**Below-elbow prosthetic arm with a powered hand**

**Who and why**
- Regional limb-fitting centres buy by tender for adults who have lost a hand and most of the forearm.
- Wearers want to grip with muscle signals. They also want a forearm with its own surface pattern, not an imitation of skin.

**Volume and cost**
- 200 arms a year, each fitted to one wearer.
- Works cost: €4,500 at most.

**Must fit (reference wearer, right arm)**
- Residual limb ends 68 mm beyond the elbow's axis.
- Elbow axis to the knuckles of the closed hand: 300 mm, ± 5, to match the other arm.
- Gloves that centres stock: size 7¾, cuff 64 × 56 mm outside. The forearm's end must not stand out beyond the cuff.
- A wristwatch with a 35 mm case.

**Targets**
- Pinch at the fingertips: 80 N. Opening: 85 mm. Full close within 1 s.
- Holds 1.5 kg in the grip at any forearm attitude, without the hand turning.
- Carries 120 N hung on the fingers without damage.
- Keeps its grip without power. If forced, the hand opens before anything breaks.
- The other hand turns it in steps of 30° or finer, and takes it off or puts it on without tools. No pull may detach it.
- Elbow bends to 100°.
- Mass with battery and glove: 900 g.
- 500 grips in a 16-hour day, charged overnight.

**Environment and standards**
- Sweat, rain and splashes.
- Skin contact to ISO 10993, charger to IEC 60601-1. No charger may ever be connected to the wearer's skin.

**Service**
- Centres replace battery, glove and hand themselves.

**Our shop and suppliers**
- Turning, milling, sheet cutting and bending, welding, printing in several plastics, laminating, thermoforming and casting. Outside firms do moulding, gears, heat treatment, plating and circuit boards.

The designer's answer:

## What the arm has to carry

The fingertips meet 66 mm to the palm side of the wrist's axis. That offset sets most loads.

- 1.5 kg with the forearm level twists the wrist with 14.7 N × 0.066 m = 1.0 N m.
- 120 N hung on the fingertips opens the fingers with 120 × 0.063 = 7.6 N m and bends the wrist with about 7.8 N m.
- In a pinch the lever is 65 mm on the fingers and 52 mm on the thumb. 80 N needs 80 × 0.117 = 9.4 N m before friction.

## Choices that shape the arm

| Question | Taken | Alternative, and why it loses |
|---|---|---|
| Drive | One gear motor for index, middle finger and thumb | A motor each adds two more of 50 g, with gears and drivers, against tight mass and cost targets |
| Motor's place | Across the palm, all shafts parallel | In the forearm it needs a shaft through the detachable wrist and a right-angle gear |
| Hold on the limb | Socket closes in above the elbow | Suction needs an airtight fit on a 68 mm stump |
| Wrist ring | 50 mm | 54 mm leaves 0.9 mm of shell in a 56 mm deep wrist; 50 leaves 2.9 |
| Shell | Printed | A mould serves one wearer; a laminate needs its bosses and battery cradle added |

## From 12 mN m to a pinch

The motor is 16 mm in diameter, with a 62:1 gearhead and a backstop that holds the grip without current. Two spur stages, 66/13 and 58/12, add 24.5:1.

- At 2.8 A: 12 mN m × 62 × 0.73 = 0.54 N m at the gearhead, which is rated 0.5 and 0.8 briefly.
- At the fingers: 0.543 × 24.54 × 0.92 = 12.3 N m.
- At the tips: (12.3 − 0.4 for the glove) / 0.117 = 102 N, and about 90 N after linkage friction.

The motor's pinion runs in a bush on either side of its teeth, so the gearhead's shaft carries torque alone. The lay shaft runs in two 696 ball bearings, the fingers and thumb in plain bushes.

## Three digits on one sector

Index plate, toothed sector and middle plate are screwed and dowelled into one frame on a 6 mm axle. A 50 mm link turns the thumb the other way. Its lever is 9.6 to 11 mm on both axes over the whole travel, so the ratio stays near one to one. Ring and little finger are foam and follow.

If one finger blade, 5 × 7 mm, takes everything the clutch lets through, its root sees 260 N × 47 mm / 41 mm³ = 300 MPa. That needs 7075 aluminium.

## Opening before it breaks

A backstop alone would pass a fall straight into the teeth. So the middle wheel is clamped between two greased linings: 1600 N × 2 × 0.1 × 11.1 mm = 3.55 N m, and the nut is set to slip at 3.5. At the fingers that is 3.5 × 58/12 = 16.9 N m, a third above a full grip and twice the hanging load.

The hard case is the thumb forced alone. The link then pulls 16.9 / 0.0099 = 1.7 kN, and the overhung thumb axle sees 1700 × 7.3 / 21 mm³ = 590 MPa from the link alone at its bush's edge, and more inside it. With the push on the thumb's tip that comes to about 750 MPa, at which the steel yields as supplied, and the link's pins come near it too. So axle and pins are hardened and tempered to a yield of 1,100 MPa, which leaves a margin of 1,100 / 750 = 1.47 and costs a heat treatment and a grinding. The pull also levers the pins in their aluminium seats, which are still to be calculated.

## A wrist that snaps home at any angle

A hardened crown sits in a ring bonded into the shell. The hand's spigot enters its 32 mm bore. Two sprung latches hook under a square flank, so no pull opens them, and both must be pressed in to release. The buttons lie 2 mm deep in the rigid cuff, so that a grasp of the wrist does not press them.

Four sprung balls drop into 16 flutes, which gives steps of 22.5°. Without friction they hold 4 × 18 N × 14.3 mm = 1.0 N m, and an estimated 1.4 with it.

## Limb, signals and supply

The soft socket has a 2.3 mm wall. It closes in by 6.5 mm above either side of the elbow and 4 mm behind it. Shell and socket are scooped out in the elbow's bend. The shell backs the socket on a saddle and in a cup.

Two bought electrodes sit in windows of the socket, pressed to the skin by foam. Their leads run between socket and shell, through grommets in a bulkhead, to a four-pole coaxial connector that works at any wrist angle. Four wires go on to the motor board.

The battery is 7.4 V, 800 mAh. The power switch connects it either to the arm or to the charging socket, so a charger never reaches the electrodes.

## Materials and processes at 200 a year

| Pieces | Material | Process, and what it asks |
|---|---|---|
| Shell, hatch, inner hand, finger and thumb cores, buttons | PA12 | Powder printing; bosses and pattern need no tool |
| Inner socket | TPU | Moulded round a core printed from the wearer's scan; the grips must strip off it |
| Socket nuts | Stainless 316 | Turned, passivated for the skin |
| Wrist ring | 6061 | Turned, anodised |
| Crown, latches | Stainless 420 | Turned or milled, hardened |
| Hand coupling, base plate | 7075 | Turned, then milled |
| Cheeks, index finger, pinion bracket | 7075 | Milled |
| Pillar | 7075 | Bright bar, ends turned |
| Middle finger, thumb | 7075 | Laser-cut; flat plates only |
| Link | Stainless 304 | Laser-cut, eyes reamed |
| Gears | 42CrMo4 | Hobbed, hardened |
| Clutch plate, axles, pins | 42CrMo4 | Turned; plate, thumb axle and link pins hardened, axle and pins then ground |
| Clutch hub; nut | Phosphor bronze; stainless 303 | Turned |
| Latch springs | Stainless 304 | Coiled |
| Soft fingers, thumb ball | Foam | Moulded, each in one piece |
| Gasket, cushions, foam ring | Foam | Laser-cut |
| Motor board | FR4 | Etched, placed |

Glove, motor, electrodes, battery, connectors, bearings and standard fasteners are bought.

## Building and servicing it

1. Close the two cheeks round motor, lay shaft and pillar, and screw them to the base plate.
2. Fit the finger frame, its axle and the stop pin, then the clutch and the pinion's bracket.
3. Add finger core, link, thumb, board, wrist coupling, inner hand and foam, and roll on the glove.
4. In the forearm, bond the ring, fit the socket, draw the leads out through the ring and plug them in there. Screw in the crown, then fit battery and hatch.
5. Press the hand in until it clicks, then tug at it.

Two screws open the hatch, and the battery lies on stretch-release tape.

## Check against the brief

The changes asked for below are not yet in the model, which still carries the 70 g that must come out.

| Target | Verdict |
|---|---|
| Pinch 80 N | To be tested; about 90 N estimated |
| Opening 85 mm | Met: 95 to 100 mm between gloved tips |
| Close in 1 s | To be tested; 49° / 65°/s = 0.75 s unloaded |
| 1.5 kg, hand does not turn | To be tested; 1.0 N m needed, 1.4 estimated |
| 120 N hung | Fingers and clutch hold on paper, 7.6 against 16.9 N m; the wrist's latches and screws are still to be calculated for its 7.8 N m, and the socket's hold on the elbow is to be tested |
| Grip without power | To be tested; a full grip leaves about 0.5 N m on the backstop, whose holding torque its supplier must state |
| Opens when forced | Not met with the thumb forced alone: the pins' aluminium seats may take a set, and are still to be calculated; the hardened axle and pins hold on paper, 1,100 against 750 MPa, and are to be tested |
| Steps; no pull detaches | Steps met: 22.5°. The square latches hold against a pull, but a hand not fully home comes off, which stays open (see the trade-offs) |
| Removal by the other hand, without tools | To be tested; about 28 N on both buttons at once, then a pull of about 45 N past the detents |
| Elbow to 100° | To be tested on the wearer |
| 300 mm, limb, glove | Length on its lower limit: 297 mm to the knuckles as drawn, about 295 once the tips touch, so the shell must grow by about 5 mm. Limb and glove met: the socket's floor lies 68 mm beyond the elbow's axis; the shell ends at 62 × 56 mm |
| Watch | Fits, but its strap covers the release buttons and must come off first |
| 900 g | Missed: about 970 g estimated without the watch. Before release, 70 g must come out of shell, wrist and grip; where, and what it costs in stiffness, has to be worked out |
| 500 grips in 16 h | To be tested; at an assumed 1.3 A for 2 s a grip, 361 mAh + 12 mA × 16 h = 553 of 800; a charge at 0.3 A takes about 3 h |
| Splashes | To be tested; the glove is the hand's only seal, and the wrist has just an open-celled foam ring, so a seal for its connector has to be worked out |
| Battery, glove and hand replaced by the centre | Met: two hatch screws and a pull tab, a rolled-on glove, two buttons |
| ISO 10993, IEC 60601-1 | To be tested; the switch separates charger and skin |
| €4,500 | Not costed, which must be done before release; one motor, bought electrodes and a stock glove serve it |
| Grip by muscle signals | Open: electrodes and motor board are drawn, but the controller's program must still be written |
| Own surface pattern | Met: a grain cut 0.6 mm deep into the shell |

Other trade-offs:

- A hand that is not pressed fully home hangs on its detents and comes off at about 45 N. There, 4 mm out, its plug has parted and the motor is dead; within the last 2.5 mm, though, an unlatched hand can stick and still grip. The wearer must therefore be told to tug at it after the click: a loose one should slide out and go dead, which is to be tested. That alone doesn't settle it: the plug must be changed so that it makes contact only once both latches are in.
- The clutch's slip follows its friction, so each one is set by torque.
- Every wearer needs a new socket core, and a new mould round it, as the wall's outside follows the limb too.

design.py (build123d, millimetres) builds the pieces and their assembly, and ends with product, the parts list, where each made piece names the folder of its shop programs. Its other words: bodies: what moves as one, the first standing still; joins: how the copies of a body hold; joints: a tree, each at 0 in the pose drawn; holds_by: the pair that keeps a setting, or hand, or load; loose: taken away before the rest moves; flexible: thin and springy; stops: copies that meet at the end of a range; loops: pins that close a linkage; couples: gears, screws, belts and cables; followers: pushed along until they touch; springs: their two ends; cables: drawn only; order: each copy with the way it comes from, and how far; show: about six seconds of the product at work; stands: false if it is held, hung or bolted down; mounted: what a wall, door or bench holds; slings: cloth or cord fast to two bodies; in_place: wound, tied or threaded where it sits; carries: the load of its use; yearly: how many are made in a year; spec: the ratings, loads, sizes and flows of such a product; aside: pushed off its place meanwhile; drives: what moves each axis; tools: tool points with their payload; tolerances: datums, sizes and fits that matter, by piece. Part 1 of 4:

FILE: design.py
import math
from bisect import bisect
from collections import Counter, defaultdict
from functools import cache

from build123d import *

# A right below-elbow myoelectric prosthesis. z runs from the elbow to the knuckles along the wrist's axis,
# the back of the hand looks to -y, the thumb lies at -x.

# ---- Forearm shell --------------------------------------------------------------------------------------------
SHELL_END = 222
SHELL_WALL = 3
# z, left, right, back, palm
SHELL_ROWS = [(0, -31, 43, -34, 34), (20, -33, 44.5, -35, 35), (41, -35, 47.5, -36, 36.5), (66, -35.5, 49, -36.5, 37), (91, -34, 48, -35.5, 36),
              (114, -32, 46, -34, 34), (136, -29.5, 41, -31.5, 32), (156, -29, 38, -30, 30.5), (176, -29.5, 35.5, -29, 29.5),
              (191, -29.5, 34, -28.5, 29), (202, -28.5, 33, -28.5, 28.5), (215, -31.5, 32.5, -28.5, 28.5), (SHELL_END, -31, 31, -28, 28)]
# Places on the forearm are given as (degrees from +x, z); -90 is the middle of its back
BULGE_AT = (-37, 64)  # the knot
BULGE_HALF_ANGLE, BULGE_BELOW, BULGE_ABOVE, BULGE_HIGH = 55, 26, 58, 7.5
# The shell's edge, once round the arm: long behind the elbow, and scooped out to 35 beyond the elbow's axis in its bend
BRIM_LINE = [(-195, 29), (-180, 22), (-150, 12.5), (-120, 6.5), (-90, 5), (-60, 8.5), (-30, 16.5), (0, 27), (15, 33), (30, 47), (45, 68), (60, 82), (90, 88),
             (120, 81), (135, 66), (150, 44), (165, 29), (180, 22), (210, 12.5)]
VENT_AT, VENT_D = (-114, 56.5), 6.5  # the vent, the screws and the electrodes are placed on the inner socket, and stand square to it
VENT_SLEEVE_BORE, VENT_SLEEVE_D, VENT_SLEEVE_LONG, VENT_SLEEVE_TIGHT = 6, 8, 7, 0.2  # it leads the vent through both walls
SOCKET_SCREWS_AT = [(-70, 31), (56, 94), (124, 94)]
RECESS_D, RECESS_FLOOR = 8.5, 2.5
SEAT_D, SEAT_HIGH = 12, 0.5  # the pad on the inner socket, and the boss that it is drawn against
BULKHEAD_Z, BULKHEAD_THICK, DRAIN_D = 125.5, 1.5, 3  # it shuts the electrics off from the socket, whose side drains on the palm side
GROMMETS_AT, GROMMET_HOLE = [(31, 2), (-19, 3)], 8  # for the electrodes' leads
RIBS_FROM, RIBS_TO, RIBS_TOP, RIB_PITCH, RIB_COUNT, RIB_DEEP = -28, 14, 211, 3, 18, 0.9  # the ribbed strip
SCAR_FROM, SCAR_TO, SCAR_TOP, SCAR_COUNT = -180, -160, 198, 6  # the notched scar on the thumb's side
TRIM_HOLE, TRIM_PLUG_D, TRIM_PLUG_HEAD, TRIM_PLUG_LONG, TRIM_PLUG_TIGHT = 5, 7, 1, 2.5, 0.3  # over each electrode's trimmer, so that the gain is set as the arm is worn
PALM_GRAIN_FROM, PALM_GRAIN_STEP, PALM_GRAIN_COUNT = 26, 12, 13
GRAIN_WIDE, GRAIN_DEEP = 1.4, 0.6
GRAIN = [[(-144, 216), (-148, 207), (-151, 198), (-152, 184), (-155, 171)], [(-134, 216), (-140, 206)],
         [(-118, 216), (-124, 205), (-132, 195), (-137, 183), (-144, 170)], [(-112, 217), (-115, 206), (-121, 194), (-129, 180)],
         [(-105, 218), (-109, 206), (-116, 194), (-122, 182)], [(-98, 218), (-104, 203), (-110, 192), (-118, 179), (-129, 165)],
         [(-93, 218), (-98, 204), (-105, 193), (-112, 179), (-121, 167)],
         [(-87, 218), (-91, 207), (-98, 195), (-106, 182), (-114, 165), (-127, 153), (-135, 143), (-135, 138), (-130, 134)],
         [(-78, 219), (-84, 206), (-90, 195), (-98, 181), (-105, 169), (-112, 157), (-122, 147), (-126, 140), (-126, 136)],
         [(-71, 219), (-77, 210), (-84, 197), (-91, 184), (-99, 171), (-110, 154)], [(-66, 216), (-78, 200), (-86, 185), (-94, 171), (-100, 164)],
         [(-52, 220), (-57, 215), (-66, 208), (-73, 198), (-76, 187), (-79, 174), (-84, 163), (-90, 153)],
         [(-81, 186), (-85, 176), (-90, 164), (-94, 153), (-98, 143), (-105, 136), (-108, 132), (-103, 127), (-101, 120), (-99, 111), (-94, 106), (-90, 103), (-91, 95)],
         [(-99, 161), (-104, 153), (-109, 146), (-120, 140)], [(-101, 147), (-107, 142), (-115, 138)], [(-122, 136), (-117, 134), (-112, 132)],
         [(-65, 188), (-70, 179), (-74, 169), (-79, 163), (-80, 155)], [(-55, 187), (-54, 174), (-52, 161), (-50, 147)],
         [(-46, 191), (-45, 175), (-43, 160)], [(-36, 186), (-36, 170), (-36, 157), (-32, 147)], [(-46, 214), (-55, 203), (-59, 192)],
         [(-34, 213), (-42, 202)], [(-134, 164), (-147, 156), (-159, 148)],
         [(-99, 129), (-91, 133), (-82, 137), (-74, 134), (-69, 130), (-72, 120), (-79, 116), (-91, 111)],
         [(-125, 128), (-115, 122), (-107, 116), (-102, 113)], [(-93, 121), (-89, 127), (-82, 131), (-75, 130)],
         [(-86, 124), (-82, 126), (-79, 122), (-84, 118)], [(-91, 144), (-94, 139), (-99, 135)], [(-84, 153), (-87, 146), (-89, 138)],
         [(-70, 167), (-71, 157), (-68, 145)], [(-66, 124), (-70, 113), (-72, 101), (-70, 91)],
         [(-141, 134), (-139, 120), (-136, 107), (-130, 95), (-124, 85), (-119, 75), (-117, 62)],
         [(-132, 132), (-132, 120), (-130, 108), (-123, 96), (-117, 85), (-115, 73), (-113, 62)],
         [(-126, 121), (-123, 109), (-117, 97), (-112, 87), (-110, 75), (-108, 61)],
         [(-121, 120), (-117, 107), (-111, 96), (-107, 86), (-106, 73), (-104, 61), (-103, 52)],
         [(-112, 104), (-104, 99), (-96, 91), (-92, 84), (-90, 74)], [(-107, 107), (-98, 99), (-93, 92), (-88, 86), (-85, 72)],
         [(-106, 94), (-102, 83), (-101, 70)], [(-101, 92), (-98, 82), (-96, 71)], [(-153, 114), (-145, 106), (-138, 100)],
         [(-155, 107), (-146, 96), (-140, 84), (-138, 71), (-135, 59), (-130, 49), (-128, 36), (-130, 13)],
         [(-158, 99), (-148, 84), (-144, 69), (-142, 51), (-142, 36), (-145, 17)], [(-138, 93), (-133, 80), (-127, 70), (-121, 62)],
         [(-133, 89), (-128, 81), (-123, 73)], [(-133, 72), (-130, 64), (-124, 58)], [(-130, 58), (-124, 50), (-123, 39), (-124, 11)],
         [(-122, 56), (-118, 46), (-118, 31), (-119, 10)], [(-112, 52), (-112, 41), (-112, 26), (-113, 9)],
         [(-108, 44), (-105, 38), (-103, 30), (-105, 20), (-107, 8)], [(-109, 47), (-102, 44), (-98, 38), (-96, 32)], [(-135, 50), (-135, 31), (-137, 15)],
         [(-155, 82), (-151, 56), (-150, 36), (-154, 20)], [(-171, 93), (-162, 62), (-164, 29)], [(-102, 56), (-96, 59), (-88, 61)],
         [(-92, 57), (-95, 52), (-96, 45)], [(-89, 56), (-91, 48), (-91, 39)], [(-78, 74), (-83, 69), (-86, 60), (-86, 52), (-83, 41)],
         [(-78, 69), (-81, 63), (-82, 53), (-79, 41)], [(-66, 82), (-69, 73), (-75, 66), (-78, 58), (-76, 47), (-71, 42)],
         [(-68, 71), (-66, 68), (-65, 64)], [(-63, 82), (-59, 83), (-55, 86)], [(-48, 82), (-54, 79), (-61, 76)], [(-61, 61), (-61, 53), (-61, 45)],
         [(-49, 61), (-49, 57), (-49, 52)], [(-52, 54), (-52, 50), (-52, 47)], [(-38, 58), (-37, 49), (-41, 44), (-49, 41)],
         [(-28, 44), (-34, 39), (-44, 36)], [(-23, 38), (-30, 34), (-38, 32)], [(-82, 107), (-85, 97), (-82, 88), (-77, 82)],
         [(-77, 104), (-79, 95), (-75, 87)], [(-63, 106), (-60, 98), (-64, 90)], [(-57, 108), (-53, 100), (-57, 91), (-62, 86)],
         [(-51, 113), (-46, 102), (-48, 92), (-51, 85)], [(-42, 113), (-39, 102), (-42, 88)], [(-39, 134), (-34, 120), (-30, 106), (-32, 91), (-33, 73)],
         [(-52, 140), (-50, 127), (-45, 117)], [(-59, 144), (-59, 136), (-59, 128)], [(-90, 26), (-89, 17), (-90, 7)], [(-80, 25), (-79, 16), (-80, 7)],
         [(-69, 25), (-69, 16), (-70, 8)], [(-58, 28), (-58, 19), (-59, 11)], [(-49, 30), (-50, 22), (-50, 14)], [(-38, 29), (-39, 24), (-41, 18)],
         [(-58, 74), (-59, 69), (-58, 64)], [(-52, 76), (-52, 70), (-53, 63)], [(-44, 78), (-44, 71), (-44, 62)]]

# ---- Glove and inner hand -------------------------------------------------------------------------------------
GLOVE_WALL = 1.5
INNER_HAND_WALL = 1.5
KNUCKLE_REGIONS = ["guard", "shield", "knuckles", "fingers"]
GLOVE_REGIONS = ["back", "palm", *KNUCKLE_REGIONS]
CUFF_Z = 224
# The hand from the cuff up: z, left, right, back, palm, fullness (2 is an ellipse)
PALM_ROWS = [(CUFF_Z, -32, 32, -28, 28, 2), (233, -32, 32, -28, 28, 2), (243, -35, 33.5, -27.5, 28, 2.2),
             (259, -41, 36, -26, 28.5, 2.5), (278, -43.5, 38, -24.5, 28, 2.6)]
PALM_SPOKES = [23, 42, 57, 71, 85, 100, 117, 136, 158]  # degrees from +x of the lines that run up into the knuckles and their valleys
# Index to little finger, each at the end of the palm, the knuckle, the web and its root: x, half width, (y, z) of its back and of its palm side
KNUCKLES = [[(-30, 16, (-22, 299), (26, 296)), (-28, 14.5, (-19, 318), (26, 307)), (-25, 12, (-11, 329), (27, 315)), (-24, 10, (3, 340.5), (30, 323))],
            [(-5, 10, (-23, 300), (28, 296)), (-4, 10, (-20.5, 320), (27, 308)), (-3.5, 10.5, (-12, 331), (28, 317)), (-3, 10, (2, 341.5), (31, 325))],
            [(14, 9, (-22, 297), (28, 294)), (15.5, 9.5, (-19, 315), (27, 305)), (17, 9.5, (-11, 326), (28, 313)), (18.5, 9, (3, 336.5), (31, 320))],
            [(32, 12, (-17, 292), (24, 290)), (33, 11, (-14, 306), (25, 298)), (34, 9, (-7, 315), (26, 304)), (35.5, 7, (4, 321.5), (29, 308))]]
WEB_RISE = 3  # of the middle of each web
# The curled fingers: x, y, z and radius along each, to the middle of its tip
FINGERS = [[(-24, 30, 336, 10), (-23.5, 43, 338, 10), (-23.5, 55, 334, 9), (-23, 64, 326, 8.5)],
           [(-3.5, 31, 338, 10), (-4, 45, 340, 10), (-4.5, 58, 335, 9), (-5, 67, 326, 8.5)],
           [(17.5, 31, 333, 9.5), (16.5, 44, 334, 9.5), (15, 56, 329, 8.5), (14, 65, 320, 8)],
           [(35.5, 29, 318, 8.5), (35.5, 40, 318, 8.5), (34, 50, 314, 8), (32, 58, 306, 7.5)]]
# The thumb from its ball to its tip: middle, heading (turned toward +x, raised), half width, half height, fullness toward the index knuckle.
# It curls in under the index and the middle finger, and its pad is its highest point
THUMB = [((-38, 22, 267), (-27, -9), 20, 27, 4), ((-37, 35, 273), (-8, 0), 16.5, 21, 3), ((-29.5, 45.5, 283), (18, 20), 13.5, 14, 2),
         ((-21.5, 54, 293.5), (25, 35), 12, 11.5, 2), ((-16, 61, 301.5), (18, 35), 11.5, 10.5, 2), ((-14, 68, 306), (6, 20), 10.5, 9.5, 2)]

# ---- Hatch on the palm side, and the battery behind it ------------------------------------------------
HATCH_X, HATCH_Z, HATCH_SEAT_Y = 3, 163, 20
HATCH_WIDE, HATCH_LONG, HATCH_PLAY, HATCH_FRAME = 38, 66, 0.3, 2.5
WINDOW_WIDE, WINDOW_LONG = 32, 44
HATCH_SCREW_SPAN, HATCH_SCREW_Y = 57, 24.5
GASKET_LONG, GASKET_THICK, GASKET_ROOM = 50, 1.5, 1
PANEL_Y, PANEL_THICK = 26, 2
BUTTON_Z, BUTTON_D, BUTTON_HOLE, CHARGE_Z, CHARGE_HOLE, CHARGE_FLATS = 172, 16, 16.3, 152, 8.3, 7.6
POLE_X, TAB_PITCH = 3, 4  # the switch has two rows of tabs: charge, battery, arm
FUSE, FUSE_X, FUSE_Z = (6.5, 11, 3), 9.5, 151
BATTERY_WIDE, BATTERY_THICK, BATTERY_LONG = 30, 14, 43
TRAY_Y, TAPE_THICK, BATTERY_PLUG_DOWN = -20, 1, 17.5
PULL_TAB = (0.4, 12, 30)  # the tape's free end, which stands up beside the battery

SOCKET_WALL, SOCKET_PLAY = 2.3, 0.3
SOCKET_ROWS = [(0, -29.5, 40.5, -31, 32), (21, -29, 40, -30, 31.5), (41, -28.5, 40, -29, 31), (71, -23, 36, -28, 29), (96, -18, 33, -25.5, 25),
               (114, -11, 27, -19, 16), (121, -3, 19, -12, 8.5)]
SOCKET_TIP = (8, -2, 123.5)
SPRUE_PAD_D, SPRUE_PAD_PROUD = 4, 0.3  # on the tip, where the sprue is cut off
# The socket is soft, so the shell backs it where the limb bears: in a cup round its end, and on a saddle under the ulna
CUP_FROM, CUP_TO, CUP_WALL, CUP_RIBS = 103, 116, 2, [55, 125]
SADDLE_FROM, SADDLE_Y, SADDLE_RIBS = 42, -17, [240, 270, 300]
SOCKET_FLARE = 16  # over this length it widens to meet the shell's edge
# The arm hangs on the wearer's elbow: the socket closes in above both epicondyles and behind the elbow's tip.
# The grips stand 10 clear of the shell, and give way to the bone with about 16 N for each mm
CONDYLE_GRIPS = [(-5, 45, 6.5), (185, 45, 6.5), (-90, 30, 4)]  # angle, half angle, depth
CONDYLE_GRIP_LONG = 24  # from the shell's edge
BRIM_TO, BRIM_SECTIONS, BRIM_RUN, END_SECTIONS = 104, 32, 8, [108, 112, 116, 120]  # up to BRIM_TO its sections follow the shell's edge
RIM_SECTION = [(0.4, 0.2), (0.2, 2.4), (1, 4.2), (3, 5), (4.9, 4), (5.6, 2)]  # depth under the shell's skin, distance from its edge
ELECTRODES_AT = [(6, 83), (172, 83)]  # over the flexors and the extensors, on either side of the scoop
ELECTRODE_WIDE, ELECTRODE_LONG, ELECTRODE_THICK, ELECTRODE_SUNK = 18, 27, 9.5, 4
BEAD_Z, BEAD_PROUD, ELECTRODE_PLAY, TRIMMER_Y = 2.6, 1, 0.25, -10
CUSHION_WIDE, CUSHION_THICK, CUSHION_ROOM = 14, 3, 2  # the foam between each electrode and its seat in the shell: about 5 N
NUT_FLANGE_D, NUT_FLANGE_THICK, NUT_BARREL_D, NUT_LONG, NUT_SHORT = 10, 1.1, 5, 2.8, 0.3  # the flange squeezes the soft wall by 15%, until the barrel stops on the boss; it then lies flush against the skin, and the screw ends inside it
SPANNER_HOLES, SPANNER_HOLE_D = [(-3.6, 0), (3.6, 0)], 1.2

# ---- Quick-release wrist, 50 mm size; heights from the shell's end ------------------------------------
RING_D, RING_BORE, RING_DEEP, RING_FLOOR, RING_HOLE, GLUE_GAP = 50, 45, 16.5, 4, 17, 0.1
RING_LEDGE = 3  # the shell's ledge under the ring; its bore ends at the bay's roof, and leaves the hatch's recess its wall
GLUE_GROOVES_Z, GLUE_GROOVE_WIDE, GLUE_GROOVE_DEEP = [-6, -14], 2, 0.5
CROWN_D, CROWN_BORE, CROWN_DEEP, CROWN_FLANGE = 38, 32, 14, 2.5
CROWN_SCREW_R, CROWN_SCREW_HOLE, CROWN_SCREW_HEAD = 10.5, 2.9, 5.6
MOUTH_WIDE, MOUTH_DEEP = 0.8, 1.4
GROOVE_R, GROOVE_TOP, GROOVE_LOW, GROOVE_LEAD_IN = 17.8, -3, -5.8, (1, 1.8)  # the latches hook under its square upper flank
FLUTE_COUNT, FLUTE_ROOT, FLUTE_R, FLUTE_LOW = 16, 17, 2, -11.4  # the detents' flutes run along the bore, so the hand goes home at any angle; flanks at 45 degrees
# The detents press with 18 N each in a flute, and hold about 1.4 N m. An unlatched hand slides 4 and hangs on them in the groove, until it is pulled with about 45 N
DETENT_ANGLES, DETENT_Z, DETENT_FACE = [45, 135, 225, 315], -9, 15.4
PLUNGER_D, PLUNGER_LONG, PLUNGER_COLLAR_D, PLUNGER_COLLAR, PLUNGER_BALL, PLUNGER_STROKE = 6, 7, 6.5, 1, 5, 1.3  # what stroke is left to the ball as it lies in a flute
FIT = 0.05  # play of the wrist's turned seats
COUPLING_D, COUPLING_BORE, COUPLING_LOW, COUPLING_GAP, COUPLING_TOP = 46, 14.5, -13.4, 0.3, 11
# The spigot enters on a narrow land, which can't wedge when it is tilted. Land and band guide it over the last 4.9, and the coaxial plug engages over the last 2.5
NOSE_TAPER, LAND_WIDE, WAIST_D, WAIST_RAMP, BAND_LOW = 0.9, 1.6, 31.4, 0.7, -7
COUPLING_SCREW_R, COUPLING_SCREW_ANGLES, COUPLING_SCREW_Z = 19.2, [72, 108, 252, 288], 3.6
CLOCK_PIN_Y, DOWEL_D, DOWEL_DEEP, DOWEL_SUNK = 20.5, 2, 6, 2.5
M3_HOLE, M3_COUNTERBORE, M3_COUNTERSINK = 3.4, 6, 7
# Two latches slide along x, each on two cross pins, which are its stops too. They snap in as the hand is pressed home, and both must be pressed in to let it go.
# Pins, ramps, groove and flutes are greased (PTFE grease): the latches take 60 N of the push, and would not lock under a friction of 0.5
LATCH_THICK, LATCH_PLAY, LATCH_TRAVEL, LATCH_HEEL, LATCH_END, LATCH_UNDER = 6, 0.1, 2, 10.9, 27.2, 0.6
LEG_X, TOOTH_X, TOOTH_TIP, TOOTH_RAMP, TOOTH_LOW, LATCH_CORNER = 14, 17.3, 0.3, 30, -5.5, 1.5
LATCH_PINS_X, LATCH_PIN_Z, LATCH_PIN_D, LATCH_PIN_LONG, LATCH_PIN_WAY = (11.7, 20.7), 2.8, 2, 14, 3
# The buttons lie 2 deep in windows of the rigid cuff, which takes a grasp of the wrist; two fingertips press them through the glove
RELEASE_R, RELEASE_Z, RELEASE_THICK, RELEASE_WIDE, RELEASE_HIGH, RELEASE_CURVE = 28.5, 6.6, 3.5, 14, 8.4, 23
SPRING_X, SPRING_Z, SPRING_SEAT_D = 8.1, 7.6, 4.6
SPRING_D, SPRING_WIRE, SPRING_COILS, SPRING_FITTED, SPRING_FREE = 4.4, 0.8, 7, 11, 12  # 11 N latched, 28 N as the tooth lets go
COAX_D, COAX_KEY_WIDE, COAX_KEY_R, COAX_LOW, COAX_TOP = 10, 2, 6.2, -24, 18.5  # both halves take a DIN 471 10 x 1 circlip
COAX_STEPS = [(8, -9.5), (7, -6.5), (6, -3.5), (5, -0.5)]  # diameter and top of each contact ring; with the hand off, the plug lies inside the crown
COAX_MOUTH, COAX_PLAY, COAX_LEAD_IN = -12, 0.2, 0.3  # the socket's sprung brushes bridge the play
ELECTRODE_PLUG, POWER_PLUG = (5.2, 1.8), (4, 2.8)  # neither enters the other's socket, and a cut corner keys each
LEAD_PLUG_LONG, LEAD_PLUG_PITCH, LEAD_PLUG_IN, LEAD_PLUG_KEY, PLUG_TIGHT = 9, 2.8, 4, 0.8, 0.04
BASE_D, BASE_THICK, BASE_PILOT, BASE_LAND = 49, 4, 1, 1.5
FOAM_HALF_WIDE, FOAM_HALF_DEEP, FOAM_THICK = 33, 30, 3  # soft and open-celled, squeezed by a third between shell and cuff: about 7 N

# ---- Grip. Places are (y, height over the base plate), angles run from +y toward +z --------------------
CHASSIS_Z = SHELL_END + COUPLING_TOP + BASE_THICK
CHEEK_X, CHEEK_THICK = 14, 6  # inner faces at -x and +x
CHEEK_OUT = CHEEK_X + CHEEK_THICK
CHEEK_MID = CHEEK_X + CHEEK_THICK / 2
FOOT_HALF, FOOT_SCREW_Y = 13, 8
GRIP_SHUT, GRIP_OPEN = -4, 46  # from the pose as drawn: the gloved tips, which touch at -2.8, in a full pinch; and 100 apart
OVERTRAVEL = 3  # the stop slot runs on so far, 6 at the tips, so that play, flex and a worn glove take nothing from the pinch
FINGER_AXIS, THUMB_AXIS, PILLAR_AT = (1, 77), (14, 24), (15, 38)
PILLAR_D, PILLAR_SPIGOT_D, PILLAR_SEAT, PILLAR_THREAD, LEAD_IN = 8, 6, 3, 8, 0.3
SECTOR_MODULE, SECTOR_TEETH, LAY_TEETH, WHEEL_MODULE, WHEEL_TEETH, PINION_TEETH, SHIFT, BACKLASH = 0.8, 58, 12, 0.5, 66, 13, 0.3, 0.05
LAY_ANGLE, MOTOR_ANGLE = -86, 256  # of each shaft, seen from the one that it drives
SECTOR_FIRST_GAP, SECTOR_LAST_GAP = -22.5, -11.5  # in pitches
SHAFT_D, SHAFT_FLAT, SHAFT_END_X, SHAFT_THREAD, SHAFT_NOSE = 6, 2.2, 34.5, 5.5, 1.5
BEARING_D, BEARING_WIDE, BEARING_RACE_D, BEARING_LAND_D = 15, 5, 8.9, 12.5  # ball bearing 696
BEARING_SEAT_D = BEARING_D - 0.015  # bored to N7
AXLE_D, AXLE_PLAY, PRESS, PIN_PRESS = 6, 0.02, 0.03, 0.02
BUSH_D, BUSH_FLANGE = 8, 1
SMALL_BUSH_D, SMALL_BUSH_LONG, PINION_BUSH_D, PINION_BUSH_LONG = 5.5, 4, 7, 5
END_PLAY = 0.15
AXLE_CLIP, LINK_CLIP = (5, 0.7), (3.2, 0.6)  # groove and thickness of the DIN 6799 clips
CLIP_PLAY = 0.05
MOTOR_D, MOTOR_LONG, MOTOR_BOSS_D, MOTOR_SHAFT_D, MOTOR_SHAFT_LONG, MOTOR_FLAT, MOTOR_FLAT_LONG = 16, 50, 8, 3, 13.5, 1, 5
MOTOR_SCREW_R, MOTOR_SCREW_ANGLE, MOTOR_SCREW_HOLE, MOTOR_SCREW_SEAT, MOTOR_SCREW_SUNK = 6.5, 31, 2.2, 4.3, 2
MOTOR_HOLE, MOTOR_BOSS_DEEP = MOTOR_D + 0.2, 1.5
NOTCH_ANGLE, NOTCH_R, NOTCH_WIDE = -75, 11.5, 5  # the motor's leads lie in it as the left cheek slides on; their plug goes through the bore first
HUB_PLAY, PLATE_PLAY, PINION_PLAY = 0.04, 0.2, 0.03  # in their bores
# The motor's pinion runs in a bush on either side of its teeth, and floats on the gearhead's shaft, which so carries torque alone
JOURNAL_D, PINION_WIDE, PINION_RELIEF_D, PINION_BUSH_PROUD = 5, 6.5, 3.3, 0.2
BRACKET_THICK, BRACKET_BOSS_R, BRACKET_POST_R, BRACKET_DROP, BRACKET_DOWEL_Y, BRACKET_EAR_R, BRACKET_SCREW_SUNK = 4, 5, 4.5, 10, 6, 2.5, 4
WHEEL_X, WHEEL_WIDE, WHEEL_BORE = 22.5, 4, 15
# Both meshes, the pinion's bushes and the clutch are packed with one grease: lithium complex on PAO, NLGI 2, with EP additives and no solid lubricant.
# The clutch is sized to run in it: two wet linings (friction 0.1) at a mean radius of 11.1 slip at 3.5 N m, to which the nut is set; a full grip needs 2.65
CLUTCH_D, CLUTCH_FLANGE, CLUTCH_THICK, LINING_THICK, CLUTCH_WEAR = 28, 1.7, 2.5, 0.5, 0.3
DISC_D, DISC_BORE, DISC_THICK, DISC_CONE, DISC_COUNT = 28, 14.2, 0.8, 0.25, 2  # DIN 2093 C 28, nested, drawn down from a cone of 1: 1600 N, and 3% less after 0.1 of wear
CLUTCH_NUT_D, CLUTCH_NUT_THICK, CLUTCH_NUT_PILOT, CLUTCH_NUT_HOLES, CLUTCH_NUT_HOLE_D = 16, 2.5, 1.5, [(-5, 0), (5, 0)], 1.5
SECTOR_X, SECTOR_WIDE = -13.5, 8
STOP_R, STOP_ANGLE, STOP_D, STOP_SLOT, STOP_WALL, STOP_SEAT = 15, -84, 6, 6.4, 2.8, 3  # the stop pin lies in both cheeks
PLATE_THICK, HUB_R, BRIDGE_R, BRIDGE_ANGLES, BRIDGE_LOBE_R, BRIDGE_HOLE = 5, 7, 13.5, [-28, 14], 3.8, 3.2
BRIDGE_DOWEL_D, BRIDGE_DOWEL_LONG = 4, 24  # with the axle it lines up index finger, sector and middle finger, and it carries their torque
INDEX_X = -CHEEK_OUT - BUSH_FLANGE - END_PLAY - PLATE_THICK
BLADE_ROOT, BLADE_RISE, BLADE_LONG, BLADE_WIDE = (18, 20), 6, 29.5, 7  # from the finger axis
CRANK_R, FINGER_CRANK_ANGLE, THUMB_CRANK_ANGLE, EYE_R = 11, 195, 60, 5
LINK_THICK, LINK_WAIST, LINK_PIN_D = 4, 6, 4
LINK_X = INDEX_X - END_PLAY - LINK_THICK
THUMB_X = LINK_X - END_PLAY - PLATE_THICK
THUMB_ANGLE, THUMB_LONG, THUMB_BLADE_WIDE, THUMB_CORE_FROM, THUMB_CORE_Y = 37, 45, 9, 28, 35
CORE_X, CORE_Y, CORE_Z = 8, 18.5, 304  # the finger core lies before, beyond and above these; the rest of the fingers is soft
KNUCKLE_EDGE = [(-50, 321.5), (26.5, 321.5), (27.5, 310), (50, CORE_Z)]  # x and z of the soft knuckles' underside; the glove folds between it and the inner hand
KNUCKLE_BACK_Y, KNUCKLE_FRONT_Y, SOFT_PLAY, SOFT_DRAFT = -8.5, 19.5, 0.5, 3
BALL_X, BALL_BACK_Y, BALL_FRONT_Y, BALL_TOP = -37.5, 4, 32, 291  # the soft ball of the thumb lies outside of the linkage and before it
# The palm's shield stands between the sector's teeth and the glove. A beam backs it, and rests on both cheeks
SHIELD_X, SHIELD_TOP, SHIELD_PLAY, BEAM_LOW, BEAM_TOP, BEAM_Y, BEAM_LEG = -20, 306, 0.8, 291, 300, 19, 3
SHIELD_NOTCH_TOP = 310  # in the finger core
BOARD_SCREW_HIGH, BACK_SCREW_HIGH, PALM_SCREWS_AT = 15, 42.5, [(13, 12.5), (20.5, 31)]
BOSS_D, BOSS_FLOOR = 8, 2.5
BOARD_WIDE, BOARD_LOW, BOARD_HIGH, BOARD_THICK = 40, 1.5, 37.5, 1.6
SUPPLY_HEADER_AT, MOTOR_HEADER_AT = (0, 12), (-7, 18.5)  # x and height on the board
BEEPER_AT, SOUND_HOLE_HIGH, SOUND_HOLE_D, SOUND_HOLE_PITCH = (-8.7, 7.2), 18, 2, 3.5  # behind the board; it sounds through holes in the inner hand, above the watch, which the glove seals
HEADER_WIDE, HEADER_HIGH, HEADER_WALL, HEADER_FLOOR, PLUG_TOP = 5.3, 7.8, 0.5, 1.5, 9  # JST PA, pitch 2

# ---- Watch --------------------------------------------------------------------------------------------------------
WATCH_AT, WATCH_TURN, WATCH_TILT, WATCH_ROLL = (-5.7, -33, 233.5), 9, 10, 2
WATCH_D, WATCH_THICK, DIAL_D, LUG_REACH = 35, 7.5, 28.5, 20.5
WATCH_HANDS = [(70, 8, 0.9), (117, 12, 0.7), (127, 12.5, 0.25)]  # angle, length, width
STRAP_WIDE, STRAP_THICK, STRAP_R, STRAP_Z, STRAP_SLANT = 21, 1.7, 33.5, 218.5, 9.5
STRAP_GRIP = [(STRAP_WIDE - 4, 31.9, 27.8), (STRAP_WIDE, 32.7, 27.8)]  # rise, half width, half depth

TAP_PITCH = {2: 0.4, 2.5: 0.45, 3: 0.5, 5: 0.8, 6: 1}


# ---- Places that follow from the sizes ---------------------------------------------------------------------------
def toward(origin, distance, angle):
    return origin[0] + distance * math.cos(math.radians(angle)), origin[1] + distance * math.sin(math.radians(angle))


LAY_AXIS = toward(FINGER_AXIS, SECTOR_MODULE * (SECTOR_TEETH + LAY_TEETH) / 2, LAY_ANGLE)
MOTOR_AXIS = toward(LAY_AXIS, WHEEL_MODULE * (WHEEL_TEETH + PINION_TEETH) / 2, MOTOR_ANGLE)
STOP_AT = toward(FINGER_AXIS, STOP_R, STOP_ANGLE)
FINGER_CRANK = toward(FINGER_AXIS, CRANK_R, FINGER_CRANK_ANGLE)
THUMB_CRANK = toward(THUMB_AXIS, CRANK_R, THUMB_CRANK_ANGLE)
LINK_LONG = math.dist(FINGER_CRANK, THUMB_CRANK)
LINK_ANGLE = math.degrees(math.atan2(THUMB_CRANK[1] - FINGER_CRANK[1], THUMB_CRANK[0] - FINGER_CRANK[0]))
BRIDGE_HOLES = [toward((0, 0), BRIDGE_R, angle) for angle in BRIDGE_ANGLES]
MOTOR_SCREWS = [toward(MOTOR_AXIS, MOTOR_SCREW_R, MOTOR_SCREW_ANGLE + 90 * k) for k in range(4)]
CROWN_SCREWS = [toward((0, 0), CROWN_SCREW_R, 45 + 90 * k) for k in range(4)]
COUPLING_SCREWS = [toward((0, 0), COUPLING_SCREW_R, angle) for angle in COUPLING_SCREW_ANGLES]
SPIGOT_R, LAND_TOP = (CROWN_BORE - FIT) / 2, COUPLING_LOW + NOSE_TAPER + LAND_WIDE
WAIST = [(SPIGOT_R, LAND_TOP), (WAIST_D / 2, LAND_TOP + WAIST_RAMP), (WAIST_D / 2, BAND_LOW - WAIST_RAMP), (SPIGOT_R, BAND_LOW)]
LATCH_STEP_Z = LATCH_PIN_Z + LATCH_PIN_D / 2 + LATCH_PLAY
LATCH_SLOT_X = LATCH_HEEL - LATCH_TRAVEL - 2 * LATCH_PLAY
FLUTE_APEX = FLUTE_ROOT + FLUTE_R * (math.sqrt(2) - 1)
LEAD_PLUGS = [(-LEAD_PLUG_PITCH, ELECTRODE_PLUG), (LEAD_PLUG_PITCH, ELECTRODE_PLUG), (0, POWER_PLUG)]
BRIDGE_DOWEL_AT = tuple((a + b) / 2 for a, b in zip(*BRIDGE_HOLES))
NOTCH_AT = toward(MOTOR_AXIS, NOTCH_R, NOTCH_ANGLE)
FOOT_SCREWS = [(x, y) for x in (-CHEEK_MID, CHEEK_MID) for y in (-FOOT_SCREW_Y, FOOT_SCREW_Y)]
CLIP_X = CHEEK_OUT + BUSH_FLANGE + END_PLAY
LINK_CLIP_Z = PLATE_THICK + LINK_THICK + 2 * END_PLAY
CHEEK_DOWELS = [(-CHEEK_MID, 0), (CHEEK_MID, 0)]
INDEX_PIN_HOLE = toward((0, 0), CRANK_R, FINGER_CRANK_ANGLE)
THUMB_PIN_HOLE = toward((0, 0), CRANK_R, THUMB_CRANK_ANGLE - THUMB_ANGLE)
FLAT_FROM = CHEEK_X + BEARING_WIDE
PINION_X = CHEEK_OUT + PINION_BUSH_PROUD + END_PLAY
PINION_RELIEF_TO = CHEEK_X + MOTOR_SHAFT_LONG - MOTOR_FLAT_LONG - PINION_X + 0.5
BRACKET_X = PINION_X + PINION_WIDE + END_PLAY  # the inner face of its arm
BRACKET_SCREW_AT = (MOTOR_AXIS[0], MOTOR_AXIS[1] - BRACKET_DROP)
BRACKET_DOWELS = [toward(BRACKET_SCREW_AT, BRACKET_DOWEL_Y, angle) for angle in (180, 0)]


def side(x, spot=(0, 0), turn=0):
    """The frame of a flat piece or shaft of the grip: its z runs along +x."""
    return Pos(x, spot[0], CHASSIS_Z + spot[1]) * Plane.YZ.location * Rot(0, 0, turn)


def wrist(x, y, z, turn=0):
    return Location((x, y, SHELL_END + z), (0, 0, turn))


def radial(angle, r, z):
    """A frame in the wrist whose z looks outward."""
    return Rot(0, 0, angle) * Location((r, 0, z), (0, 90, 0))


def palm_face(x, y, z):
    """A frame whose z looks out of the palm side; its y runs toward the elbow."""
    return Location((x, y, z), (-90, 0, 0))


def back_face(x, y, z):
    """A frame whose z looks out of the back; its y runs toward the hand."""
    return Location((x, y, z), (90, 0, 0))


FLIP = Rot(180, 0, 0)
UP, DOWN = (Align.CENTER, Align.CENTER, Align.MIN), (Align.CENTER, Align.CENTER, Align.MAX)
HATCH_SCREWS_Z = [HATCH_Z - HATCH_SCREW_SPAN / 2, HATCH_Z + HATCH_SCREW_SPAN / 2]
BACK_BOSSES = [back_face(x, -FOOT_HALF, CHASSIS_Z + BACK_SCREW_HIGH) for x in (-CHEEK_MID, CHEEK_MID)]
PALM_BOSSES = [palm_face(CHEEK_MID, y, CHASSIS_Z + high) for y, high in PALM_SCREWS_AT]
WATCH_FRAME = Pos(WATCH_AT) * Rot(0, 0, -WATCH_TURN) * Rot(90 - WATCH_TILT, 0, 0) * Rot(0, 0, WATCH_ROLL)


# ---- Features that many pieces share ------------------------------------------------------------------------------
def turned(*outline):
    """Revolves an outline of (radius, z) about the z axis."""
    with BuildSketch(Plane.XZ) as section:
        Polygon(*outline, align=None)
    revolve(section.sketch, Axis.Z)


def sink(diameter, depth):
    """A hole from each of the current places, down its z axis."""
    Cylinder(diameter / 2, depth, align=DOWN, mode=Mode.SUBTRACT)


def countersink(diameter):
    Cone(0, diameter / 2, diameter / 2, align=DOWN, mode=Mode.SUBTRACT)


def tapped(size, depth):
    """A blind thread, with its core hole two pitches deeper."""
    sink(size, depth)
    sink(size - TAP_PITCH[size], depth + 2 * TAP_PITCH[size])


def keyed_hole(depth):
    """The seat of either half of the coaxial connector."""
    sink(COAX_D + FIT, depth)
    Box(COAX_KEY_R, COAX_KEY_WIDE, depth, align=(Align.MIN, Align.CENTER, Align.MAX), mode=Mode.SUBTRACT)


def belt(*wheels):
    """The face inside a belt that runs anticlockwise round wheels of (x, y, radius); a negative radius presses from outside."""
    runs = []
    for (x0, y0, r0), (x1, y1, r1) in zip(wheels, [*wheels[1:], wheels[0]]):
        out = math.degrees(math.atan2(y1 - y0, x1 - x0) - math.acos((r0 - r1) / math.hypot(x1 - x0, y1 - y0)))
        runs.append((Vector(toward((x0, y0), r0, out)), Vector(toward((x1, y1), r1, out))))
    edges = []
    for (start, end), (following, _) in zip(runs, [*runs[1:], runs[0]]):
        edges.append(Edge.make_line(start, end))
        if (following - end).length > 1e-6:
            edges.append(Edge.make_tangent_arc(end, end - start, following))
    return Face(Wire(edges))


def d_section(diameter, flat, play):
    """The bore for a shaft with one flat, which looks to +x."""
    with BuildSketch(mode=Mode.PRIVATE) as section:
        Circle((diameter + play) / 2)
        with Locations((flat + (play + diameter) / 2, 0)):
            Rectangle(diameter, 2 * diameter, mode=Mode.SUBTRACT)
    return section.sketch


def tip_radius(module, teeth, shift):
    return module * (teeth / 2 + 1 + shift)


def gear(module, teeth, shift):
    """Involute teeth of 20 degrees, with one tooth on +x."""
    pressure, tip = math.radians(20), tip_radius(module, teeth, shift)
    base, root = module * teeth / 2 * math.cos(pressure), tip - 2.25 * module

    def half_tooth(radius):
        slope = math.acos(min(base / radius, 1))
        at_pitch = (math.pi / 2 + 2 * shift * math.tan(pressure) - BACKLASH / module) / teeth
        return math.degrees(at_pitch + math.tan(pressure) - pressure - math.tan(slope) + slope)

    foot, edges = max(base, root), []
    radii = [foot + (tip - foot) * part for part in (0, 0.12, 0.35, 0.65, 1)]
    for k in range(teeth):
        def spot(radius, angle):
            return Vector(toward((0, 0), radius, 360 * k / teeth + angle))
        for hand in (-1, 1):
            edges.append(Edge.make_spline([spot(r, hand * half_tooth(r)) for r in radii]))
            if root < base:
                edges.append(Edge.make_line(spot(root, hand * half_tooth(root)), spot(base, hand * half_tooth(root))))
        edges.append(Edge.make_three_point_arc(spot(tip, -half_tooth(tip)), spot(tip, 0), spot(tip, half_tooth(tip))))
        edges.append(Edge.make_three_point_arc(spot(root, half_tooth(root)), spot(root, 180 / teeth), spot(root, 360 / teeth - half_tooth(root))))
    face = Face(Wire(edges))
    return face if face.normal_at().Z > 0 else -face


def in_mesh(wheel_turn, wheel_teeth, pinion_teeth, direction):
    """How a pinion must be turned to mesh with a wheel, from which it lies in that direction."""
    return direction + 180 + 180 / pinion_teeth + (direction - wheel_turn) * wheel_teeth / pinion_teeth


# ---- The forearm's skin -----------------------------------------------------------------------------------------
def between(rows, at):
    """The row at that place, on smooth curves through the given rows; their first figure is the place."""
    k = min(max(bisect([row[0] for row in rows], at), 1), len(rows) - 1)
    before, a, b, after = rows[max(k - 2, 0)], rows[k - 1], rows[k], rows[min(k + 1, len(rows) - 1)]
    step = b[0] - a[0]
    t = (at - a[0]) / step
    return [(1 + 2 * t) * (1 - t) ** 2 * a[i] + t * t * (3 - 2 * t) * b[i]
            + step * t * (1 - t) * ((1 - t) * (b[i] - before[i]) / (b[0] - before[0]) - t * (after[i] - a[i]) / (after[0] - a[0])) for i in range(1, len(a))]


def limb_point(rows, angle, z, depth=0.0):
    """A point so deep under the surface that the rows give."""
    left, right, back, palm = between(rows, z)
    if rows is SHELL_ROWS:
        aside = ((angle - BULGE_AT[0] + 180) % 360 - 180) / BULGE_HALF_ANGLE
        out = math.hypot(aside, (z - BULGE_AT[1]) / (BULGE_ABOVE if z > BULGE_AT[1] else BULGE_BELOW))
        depth -= BULGE_HIGH * max(1 - out ** 3, 0) ** 2
    c, s = math.cos(math.radians(angle)), math.sin(math.radians(angle))
    return Vector((left + right) / 2 + ((right - left) / 2 - depth) * c, (back + palm) / 2 + ((palm - back) / 2 - depth) * s, z)


def limb_plane(rows, angle, z, depth=0.0):
    """The plane that touches the surface there, sunk by depth: z points out, x round the arm, y toward the hand."""
    around = limb_point(rows, angle + 1, z) - limb_point(rows, angle - 1, z)
    out = around.cross(limb_point(rows, angle, z + 1) - limb_point(rows, angle, z - 1))
    return Plane(limb_point(rows, angle, z), around, out).offset(-depth)


def limb_body(rows, depth, low, high, step=5, spokes=40):
    """What lies under that surface from z = low to high."""
    count = round((high - low) / step)
    hoops = [[limb_point(rows, 90 + 360 * k / spokes, low + (high - low) * j / count, depth) for k in range(spokes)] for j in range(count + 1)]
    return Solid.make_loft([Wire([Edge.make_spline(hoop, periodic=True, parameters=list(range(spokes + 1)))]) for hoop in hoops])


def brim_z(angle):
    return between(BRIM_LINE, (angle + 180) % 360 - 180)[0]


def hoop(spot, start=-90, spokes=48):
    """A closed curve through the points that spot gives for each angle."""
    return Wire([Edge.make_spline([spot(start + 360 * k / spokes) for k in range(spokes)], periodic=True, parameters=list(range(spokes + 1)))])


def lofted(*runs):
    """The solid inside surfaces that are each lofted through a run of sections."""
    return sewn([face for sections in runs for face in Shell.make_loft(sections).faces()])


def below_brim():
    """The part of the wall that lies on the elbow's side of the brim."""
    outer, inner = (hoop(lambda angle: limb_point(SHELL_ROWS, angle, brim_z(angle), depth)).edge() for depth in (-8, 12))
    return Solid.extrude(Face.make_surface_from_curves(outer, inner), (0, 0, -100))


def rim_point(angle, depth, drop):
    """A point so deep under the shell's skin and so far outside its edge."""
    before, edge, after = (limb_point(SHELL_ROWS, a, brim_z(a), depth) for a in (angle - 1, angle, angle + 1))
    return edge + (after - before).cross(limb_plane(SHELL_ROWS, angle, edge.Z).z_dir).normalized() * drop


def socket_point(angle, z, depth=0.0):
    """A point so deep in the inner socket's wall, with its grips and its flare."""
    low = brim_z(angle)
    along = (rim_point(angle + 2, 0, 0) - rim_point(angle - 2, 0, 0)).normalized()
    reach = min(SOCKET_FLARE / math.hypot(along.X, along.Y), BRIM_TO - low)
    gap = rim_point(angle, SHELL_WALL + SOCKET_PLAY + depth, RIM_SECTION[0][1]) - limb_plane(SOCKET_ROWS, angle, low, depth).origin
    grip = sum(deep * max(1 - (((angle - at + 180) % 360 - 180) / half) ** 2, 0) ** 2 for at, half, deep in CONDYLE_GRIPS)
    depth += grip * math.sin(math.pi * min((z - low) / CONDYLE_GRIP_LONG, 1)) ** 2
    return limb_plane(SOCKET_ROWS, angle, z, depth).origin + gap * max(1 - (z - low) / reach, 0) ** 2


def socket_plane(angle, z):
    around = socket_point(angle + 1, z) - socket_point(angle - 1, z)
    return Plane(socket_point(angle, z), around, around.cross(socket_point(angle, z + 1) - socket_point(angle, z - 1)))


def through_shell(face):
    """That plane, moved along its normal into the shell's skin."""
    for _ in range(4):
        (x, y, z), (left, right, back, palm) = face.origin, between(SHELL_ROWS, face.origin.Z)
        angle = math.degrees(math.atan2((2 * y - back - palm) / (palm - back), (2 * x - left - right) / (right - left)))
        face = face.offset((limb_point(SHELL_ROWS, angle, z) - face.origin).dot(face.z_dir))
    return face


def grain_groove(line, deep=GRAIN_DEEP):
    """A gouge's cut along that line of places; it fades out at both ends."""
    spots = [limb_point(SHELL_ROWS, *place) for place in line]
    run = [0]
    for a, b in zip(spots, spots[1:]):
        run.append(run[-1] + (b - a).length)
    rows, count, sections = [(s, *place) for s, place in zip(run, line)], max(round(run[-1] / 3), 4), []
    for k in range(count + 1):
        s = run[-1] * k / count
        skin = limb_plane(SHELL_ROWS, *between(rows, s))
        way = limb_point(SHELL_ROWS, *between(rows, s + 1)) - limb_point(SHELL_ROWS, *between(rows, s - 1))
        across = way.cross(skin.z_dir).normalized() * GRAIN_WIDE
        root = skin.origin - skin.z_dir * deep * (1 - 1.4 * math.exp(-min(s, run[-1] - s) / 1.5))
        sections.append(Wire.make_polygon([root, root + skin.z_dir * 2 * deep + across, root + skin.z_dir * 2 * deep - across]))
    return Solid.make_loft(sections)

# ---- The hand's skin: one sculpted surface, a cage of quads that is rounded as in subdivision modelling --------
@cache
def hand_cage():
    """The points of the skin, and its quads by region."""
    points, regions = [], defaultdict(list)

    def ring(spots):
        points.extend(Vector(p) for p in spots)
        return list(range(len(points) - len(spots), len(points)))

    def band(lower, upper):
        return [(lower[k - 1], lower[k], upper[k], upper[k - 1]) for k in [*range(1, len(lower)), 0]]

    def digit(name, root, rings, tip):
        for spots in rings:
            last, root = root, ring(spots)
            regions[name] += band(last, root)
        end, = ring([tip])
        regions[name] += [(root[k - 2], root[k - 1], root[k], end) for k in range(0, len(root), 2)]

    def oval(z, left, right, back, palm, n):
        ways = [(math.cos(t), math.sin(t)) for t in map(math.radians, [*(-a for a in PALM_SPOKES[::-1]), 0, *PALM_SPOKES, 180])]
        ways = [(c / (full := (abs(c) ** n + abs(s) ** n) ** (1 / n)), s / full) for c, s in ways]
        return [((left + right + c * (right - left)) / 2, (back + palm + s * (palm - back)) / 2, z) for c, s in ways]

    def octagon(middle, across, up, left=0.71, right=0.71):
        return [middle + across * a + up * b for a, b in ((-0.75, left), (0, 1), (0.75, right), (1, 0), (0.75, -right), (0, -1), (-0.75, -left), (-1, 0))]

    def knuckle(x, half, back, palm, left, right):
        back, palm = Vector(x, *back), Vector(x, *palm)
        return octagon((back + palm) / 2, Vector(half, 0, 0), (back - palm) / 2, left, right)

    rings = [ring(oval(2 * PALM_ROWS[0][0] - PALM_ROWS[1][0], *PALM_ROWS[0][1:])), *(ring(oval(*row)) for row in PALM_ROWS)]
    for level, valley in enumerate((0.98, 0.95, 0.84)):  # the valleys between the knuckles deepen toward the webs
        eights = [knuckle(*rows[level], 0.68 if f == 0 else valley, 0.68 if f == 3 else valley) for f, rows in enumerate(KNUCKLES)]
        back, palm = [eights[0][0], eights[0][1]], [eights[0][6], eights[0][5]]
        for a, b in zip(eights, eights[1:]):
            back += [(a[2] + b[0]) / 2, b[1]]
            palm += [(a[4] + b[6]) / 2, b[5]]
        rings.append(ring([*back, *eights[3][2:5], *palm[::-1], eights[0][7]]))
    for level, (lower, upper) in enumerate(zip(rings, rings[1:])):
        for k, quad in enumerate(band(lower, upper)):
            if not (3 <= level <= 5 and 16 <= k <= 18):  # the opening for the thumb
                half = "palm" if 9 <= k <= 18 else "back"
                cover = "guard" if half == "back" else "shield" if k in (14, 15) else "knuckles"
                regions["below" if level == 0 else half if level <= 5 else cover if level == 6 else "knuckles"].append(quad)
    top = rings[-1]
    webs = [top[19], *ring([(a[3] + b[7]) / 2 + Vector(0, 0, WEB_RISE) for a, b in zip(eights, eights[1:])]), top[9]]
    for f, stations in enumerate(FINGERS):
        first = knuckle(*KNUCKLES[f][3], 0.78, 0.78)
        path = [(first[1] + first[5]) / 2, *(Vector(s[:3]) for s in stations)]
        ways = [(path[min(k + 1, len(stations))] - path[k - 1]).normalized() for k in range(1, len(path))]
        hoops = [octagon(at, Vector(0.95 * s[3], 0, 0), Vector(1, 0, 0).cross(way).normalized() * s[3]) for at, way, s in zip(path[1:], ways, stations)]
        digit("fingers", [*top[2 * f:2 * f + 3], webs[f + 1], *top[16 - 2 * f:19 - 2 * f], webs[f]], [first, *hoops], path[-1] + ways[-1] * stations[-1][3])
    root = [*rings[3][16:], rings[4][19], rings[5][19], *rings[6][:15:-1], rings[5][16], rings[4][16]]
    hoops = []
    for middle, (turned, raised), wide, high, fullness in THUMB:
        way = Vector(0, 1, 0).rotate(Axis.X, raised).rotate(Axis.Z, -turned)
        across = Vector(-1, 0, 0).rotate(Axis.Z, -turned)
        ways = [(math.cos(t), math.sin(t)) for t in (2 * math.pi * (k - 4.5) / len(root) for k in range(len(root)))]
        ways = [(c, s, fullness if c > 0 and s > 0 else 2) for c, s in ways]
        hoops.append([Vector(middle) + (across * (wide * c) + way.cross(across) * (high * s)) / (abs(c) ** n + abs(s) ** n) ** (1 / n) for c, s, n in ways])
    digit("thumb", root, hoops, Vector(middle) + way * wide)
    return points, regions


def rounding(cage, corners):
    """The Bezier points of a rounded cage: inside each quad's corners, along each edge, and on the skin at each point."""
    count = Counter(corner[0] for corner in corners)
    inside = {(a, b): (cage[a] * count[a] + (cage[b] + cage[d]) * 2 + cage[c]) / (count[a] + 5) for a, b, c, d in corners}
    along = {(a, d): (inside[a, b] + inside.get((a, d), inside[a, b])) / 2 for a, b, c, d in corners}
    on = defaultdict(Vector)
    for a, b in inside:
        on[a] += inside[a, b] / count[a]
    return inside, along, on


@cache
def hand_layer(depth):
    """The Bezier points of the surface that lies so deep under the skin."""
    points, regions = hand_cage()
    corners = [(*q[k:], *q[:k]) for region in regions.values() for q in region for k in range(4)]
    cage = {a: points[a] for a, *_ in corners}

    def square_cuff():  # the ring below the cuff mirrors the one above it
        for below, _, _, cuff in regions["below"]:
            above = 2 * cuff - below
            for k, like in ((above, above), (cuff, cuff), (below, above)):
                cage[k] = Vector(cage[like].X, cage[like].Y, points[k].Z)

    for _ in range(3):  # the cage is let out until its surface passes through the sizes
        on = rounding(cage, corners)[2]
        cage = {k: p + points[k] - on[k] for k, p in cage.items()}
        square_cuff()
    skin, along, _ = rounding(cage, corners)
    normals = {(a, b): (skin[b, c] - along[a, d]).cross(skin[d, a] - along.get((a, b), skin[a, b])).normalized() for a, b, c, d in corners if a >= 20}
    for k in {quad[0] for quad in regions["fingers"]} & {k for k, n in Counter(corner[0] for corner in corners).items() if n > 4}:
        cage[k] -= Vector(0, 0.5, 1.5) * depth  # under a web the wall must sink further
    for _ in range(12 if depth else 0):  # the cage is drawn in until the wall has its thickness
        inside = rounding(cage, corners)[0]
        for (a, b), normal in normals.items():
            short = depth - (skin[a, b] - inside[a, b]).dot(normal)
            cage[a] -= normal * (short * (0.3 if short > 0 else 0.1))
        square_cuff()
    return rounding(cage, corners)


def hand_surface(names, depth):
    """Those regions of the surface so deep under the skin: their faces, and for each opening the Bezier points of its edges."""
    quads = [q for name in names for q in hand_cage()[1][name]]
    inside, along, on = hand_layer(depth)
    faces = [Face.make_bezier_surface([[on[a], along[a, d], along[d, a], on[d]], [along[a, b], inside[a, b], inside[d, a], along[d, c]],
                                       [along[b, a], inside[b, c], inside[c, d], along[c, d]], [on[b], along[b, c], along[c, b], on[c]]]) for a, b, c, d in quads]
    edges = {(q[k - 1], q[k]) for q in quads for k in range(4)}
    following, openings = {a: b for a, b in edges if (b, a) not in edges}, []
    while following:
        a, rim = min(following), []
        while a in following:
            b = following.pop(a)
            rim.append([on[a], along[a, b], along[b, a], on[b]])
            a = b
        openings.append(rim)
    return faces, openings


def ruled(rim, other):
    return [Face.make_bezier_surface(list(pair)) for pair in zip(rim, other)]


def lid(rim):
    """Faces that close an opening toward its middle."""
    return ruled(rim, [[sum((edge[0] for edge in rim), Vector()) / len(rim)] * 4] * len(rim))


def sewn(faces):
    solid = Solid(Shell(faces))
    return solid if solid.volume > 0 else Solid(solid.wrapped.Reversed())


def hand_wall(names, depth, wall):
    """A wall under those regions of the surface at that depth."""
    (outer, outer_rims), (inner, inner_rims) = hand_surface(names, depth), hand_surface(names, depth + wall)
    return sewn(outer + inner + [face for rims in zip(outer_rims, inner_rims) for face in ruled(*rims)])


def hand_body(names, depth):
    """All that those regions of the surface at that depth hold."""
    faces, rims = hand_surface(names, depth)
    return sewn(faces + [face for rim in rims for face in lid(rim)])


# ---- Forearm ------------------------------------------------------------------------------------------------------
VENT_FACE = limb_plane(SOCKET_ROWS, *VENT_AT, SOCKET_WALL)  # on the limb's side
SCREW_FACES = [socket_plane(*place).offset(SEAT_HIGH) for place in SOCKET_SCREWS_AT]  # where socket and shell meet
ELECTRODE_FACES = [limb_plane(SOCKET_ROWS, *place, ELECTRODE_SUNK) for place in ELECTRODES_AT]
TRIM_FACES = [through_shell(face.shift_origin(face.from_local_coords((0, TRIMMER_Y)))).offset(-TRIM_PLUG_HEAD) for face in ELECTRODE_FACES]  # under the plugs' heads


def palm_grain():
    """The grain runs on round the palm side, past the hatch and the screws."""
    lines = []
    for k in range(PALM_GRAIN_COUNT):
        angle = PALM_GRAIN_FROM + PALM_GRAIN_STEP * k
        low, top = max(brim_z(angle) + 12, 80), SHELL_END - 4 if abs(angle - 90) > 48 else HATCH_Z - HATCH_LONG / 2 - 4
        lines.append([(angle + 4 * math.sin(z / 16 + k / 3), z) for z in (low + (top - low) * j / 6 for j in range(7))])
    return lines


def hatch_outline(grow):
    with BuildSketch(Plane(palm_face(HATCH_X, HATCH_SEAT_Y, HATCH_Z)), mode=Mode.PRIVATE) as outline:
        RectangleRounded(HATCH_WIDE + 2 * grow, HATCH_LONG + 2 * grow, 6 + grow)
    return outline.sketch


def socket_bed():
    """The cup and the saddle, with the ribs that tie them to the shell."""
    with BuildPart(mode=Mode.PRIVATE) as bed:
        add(limb_body(SOCKET_ROWS, -SOCKET_PLAY - CUP_WALL, SADDLE_FROM, CUP_TO))
        with Locations((0, SADDLE_Y, CUP_FROM)):
            Box(120, 60, CUP_FROM, align=(Align.CENTER, Align.MIN, Align.MAX), mode=Mode.SUBTRACT)
        for angles, low in ((CUP_RIBS, CUP_FROM), (SADDLE_RIBS, SADDLE_FROM)):
            with Locations(*[Location((*SOCKET_TIP[:2], low + 1), (0, 0, angle)) for angle in angles]):
                Box(60, CUP_WALL, CUP_TO - low - 2, align=(Align.MIN, Align.CENTER, Align.MIN))
        add(limb_body(SOCKET_ROWS, -SOCKET_PLAY, SADDLE_FROM - 1, CUP_TO + 1), mode=Mode.SUBTRACT)
    return bed.part
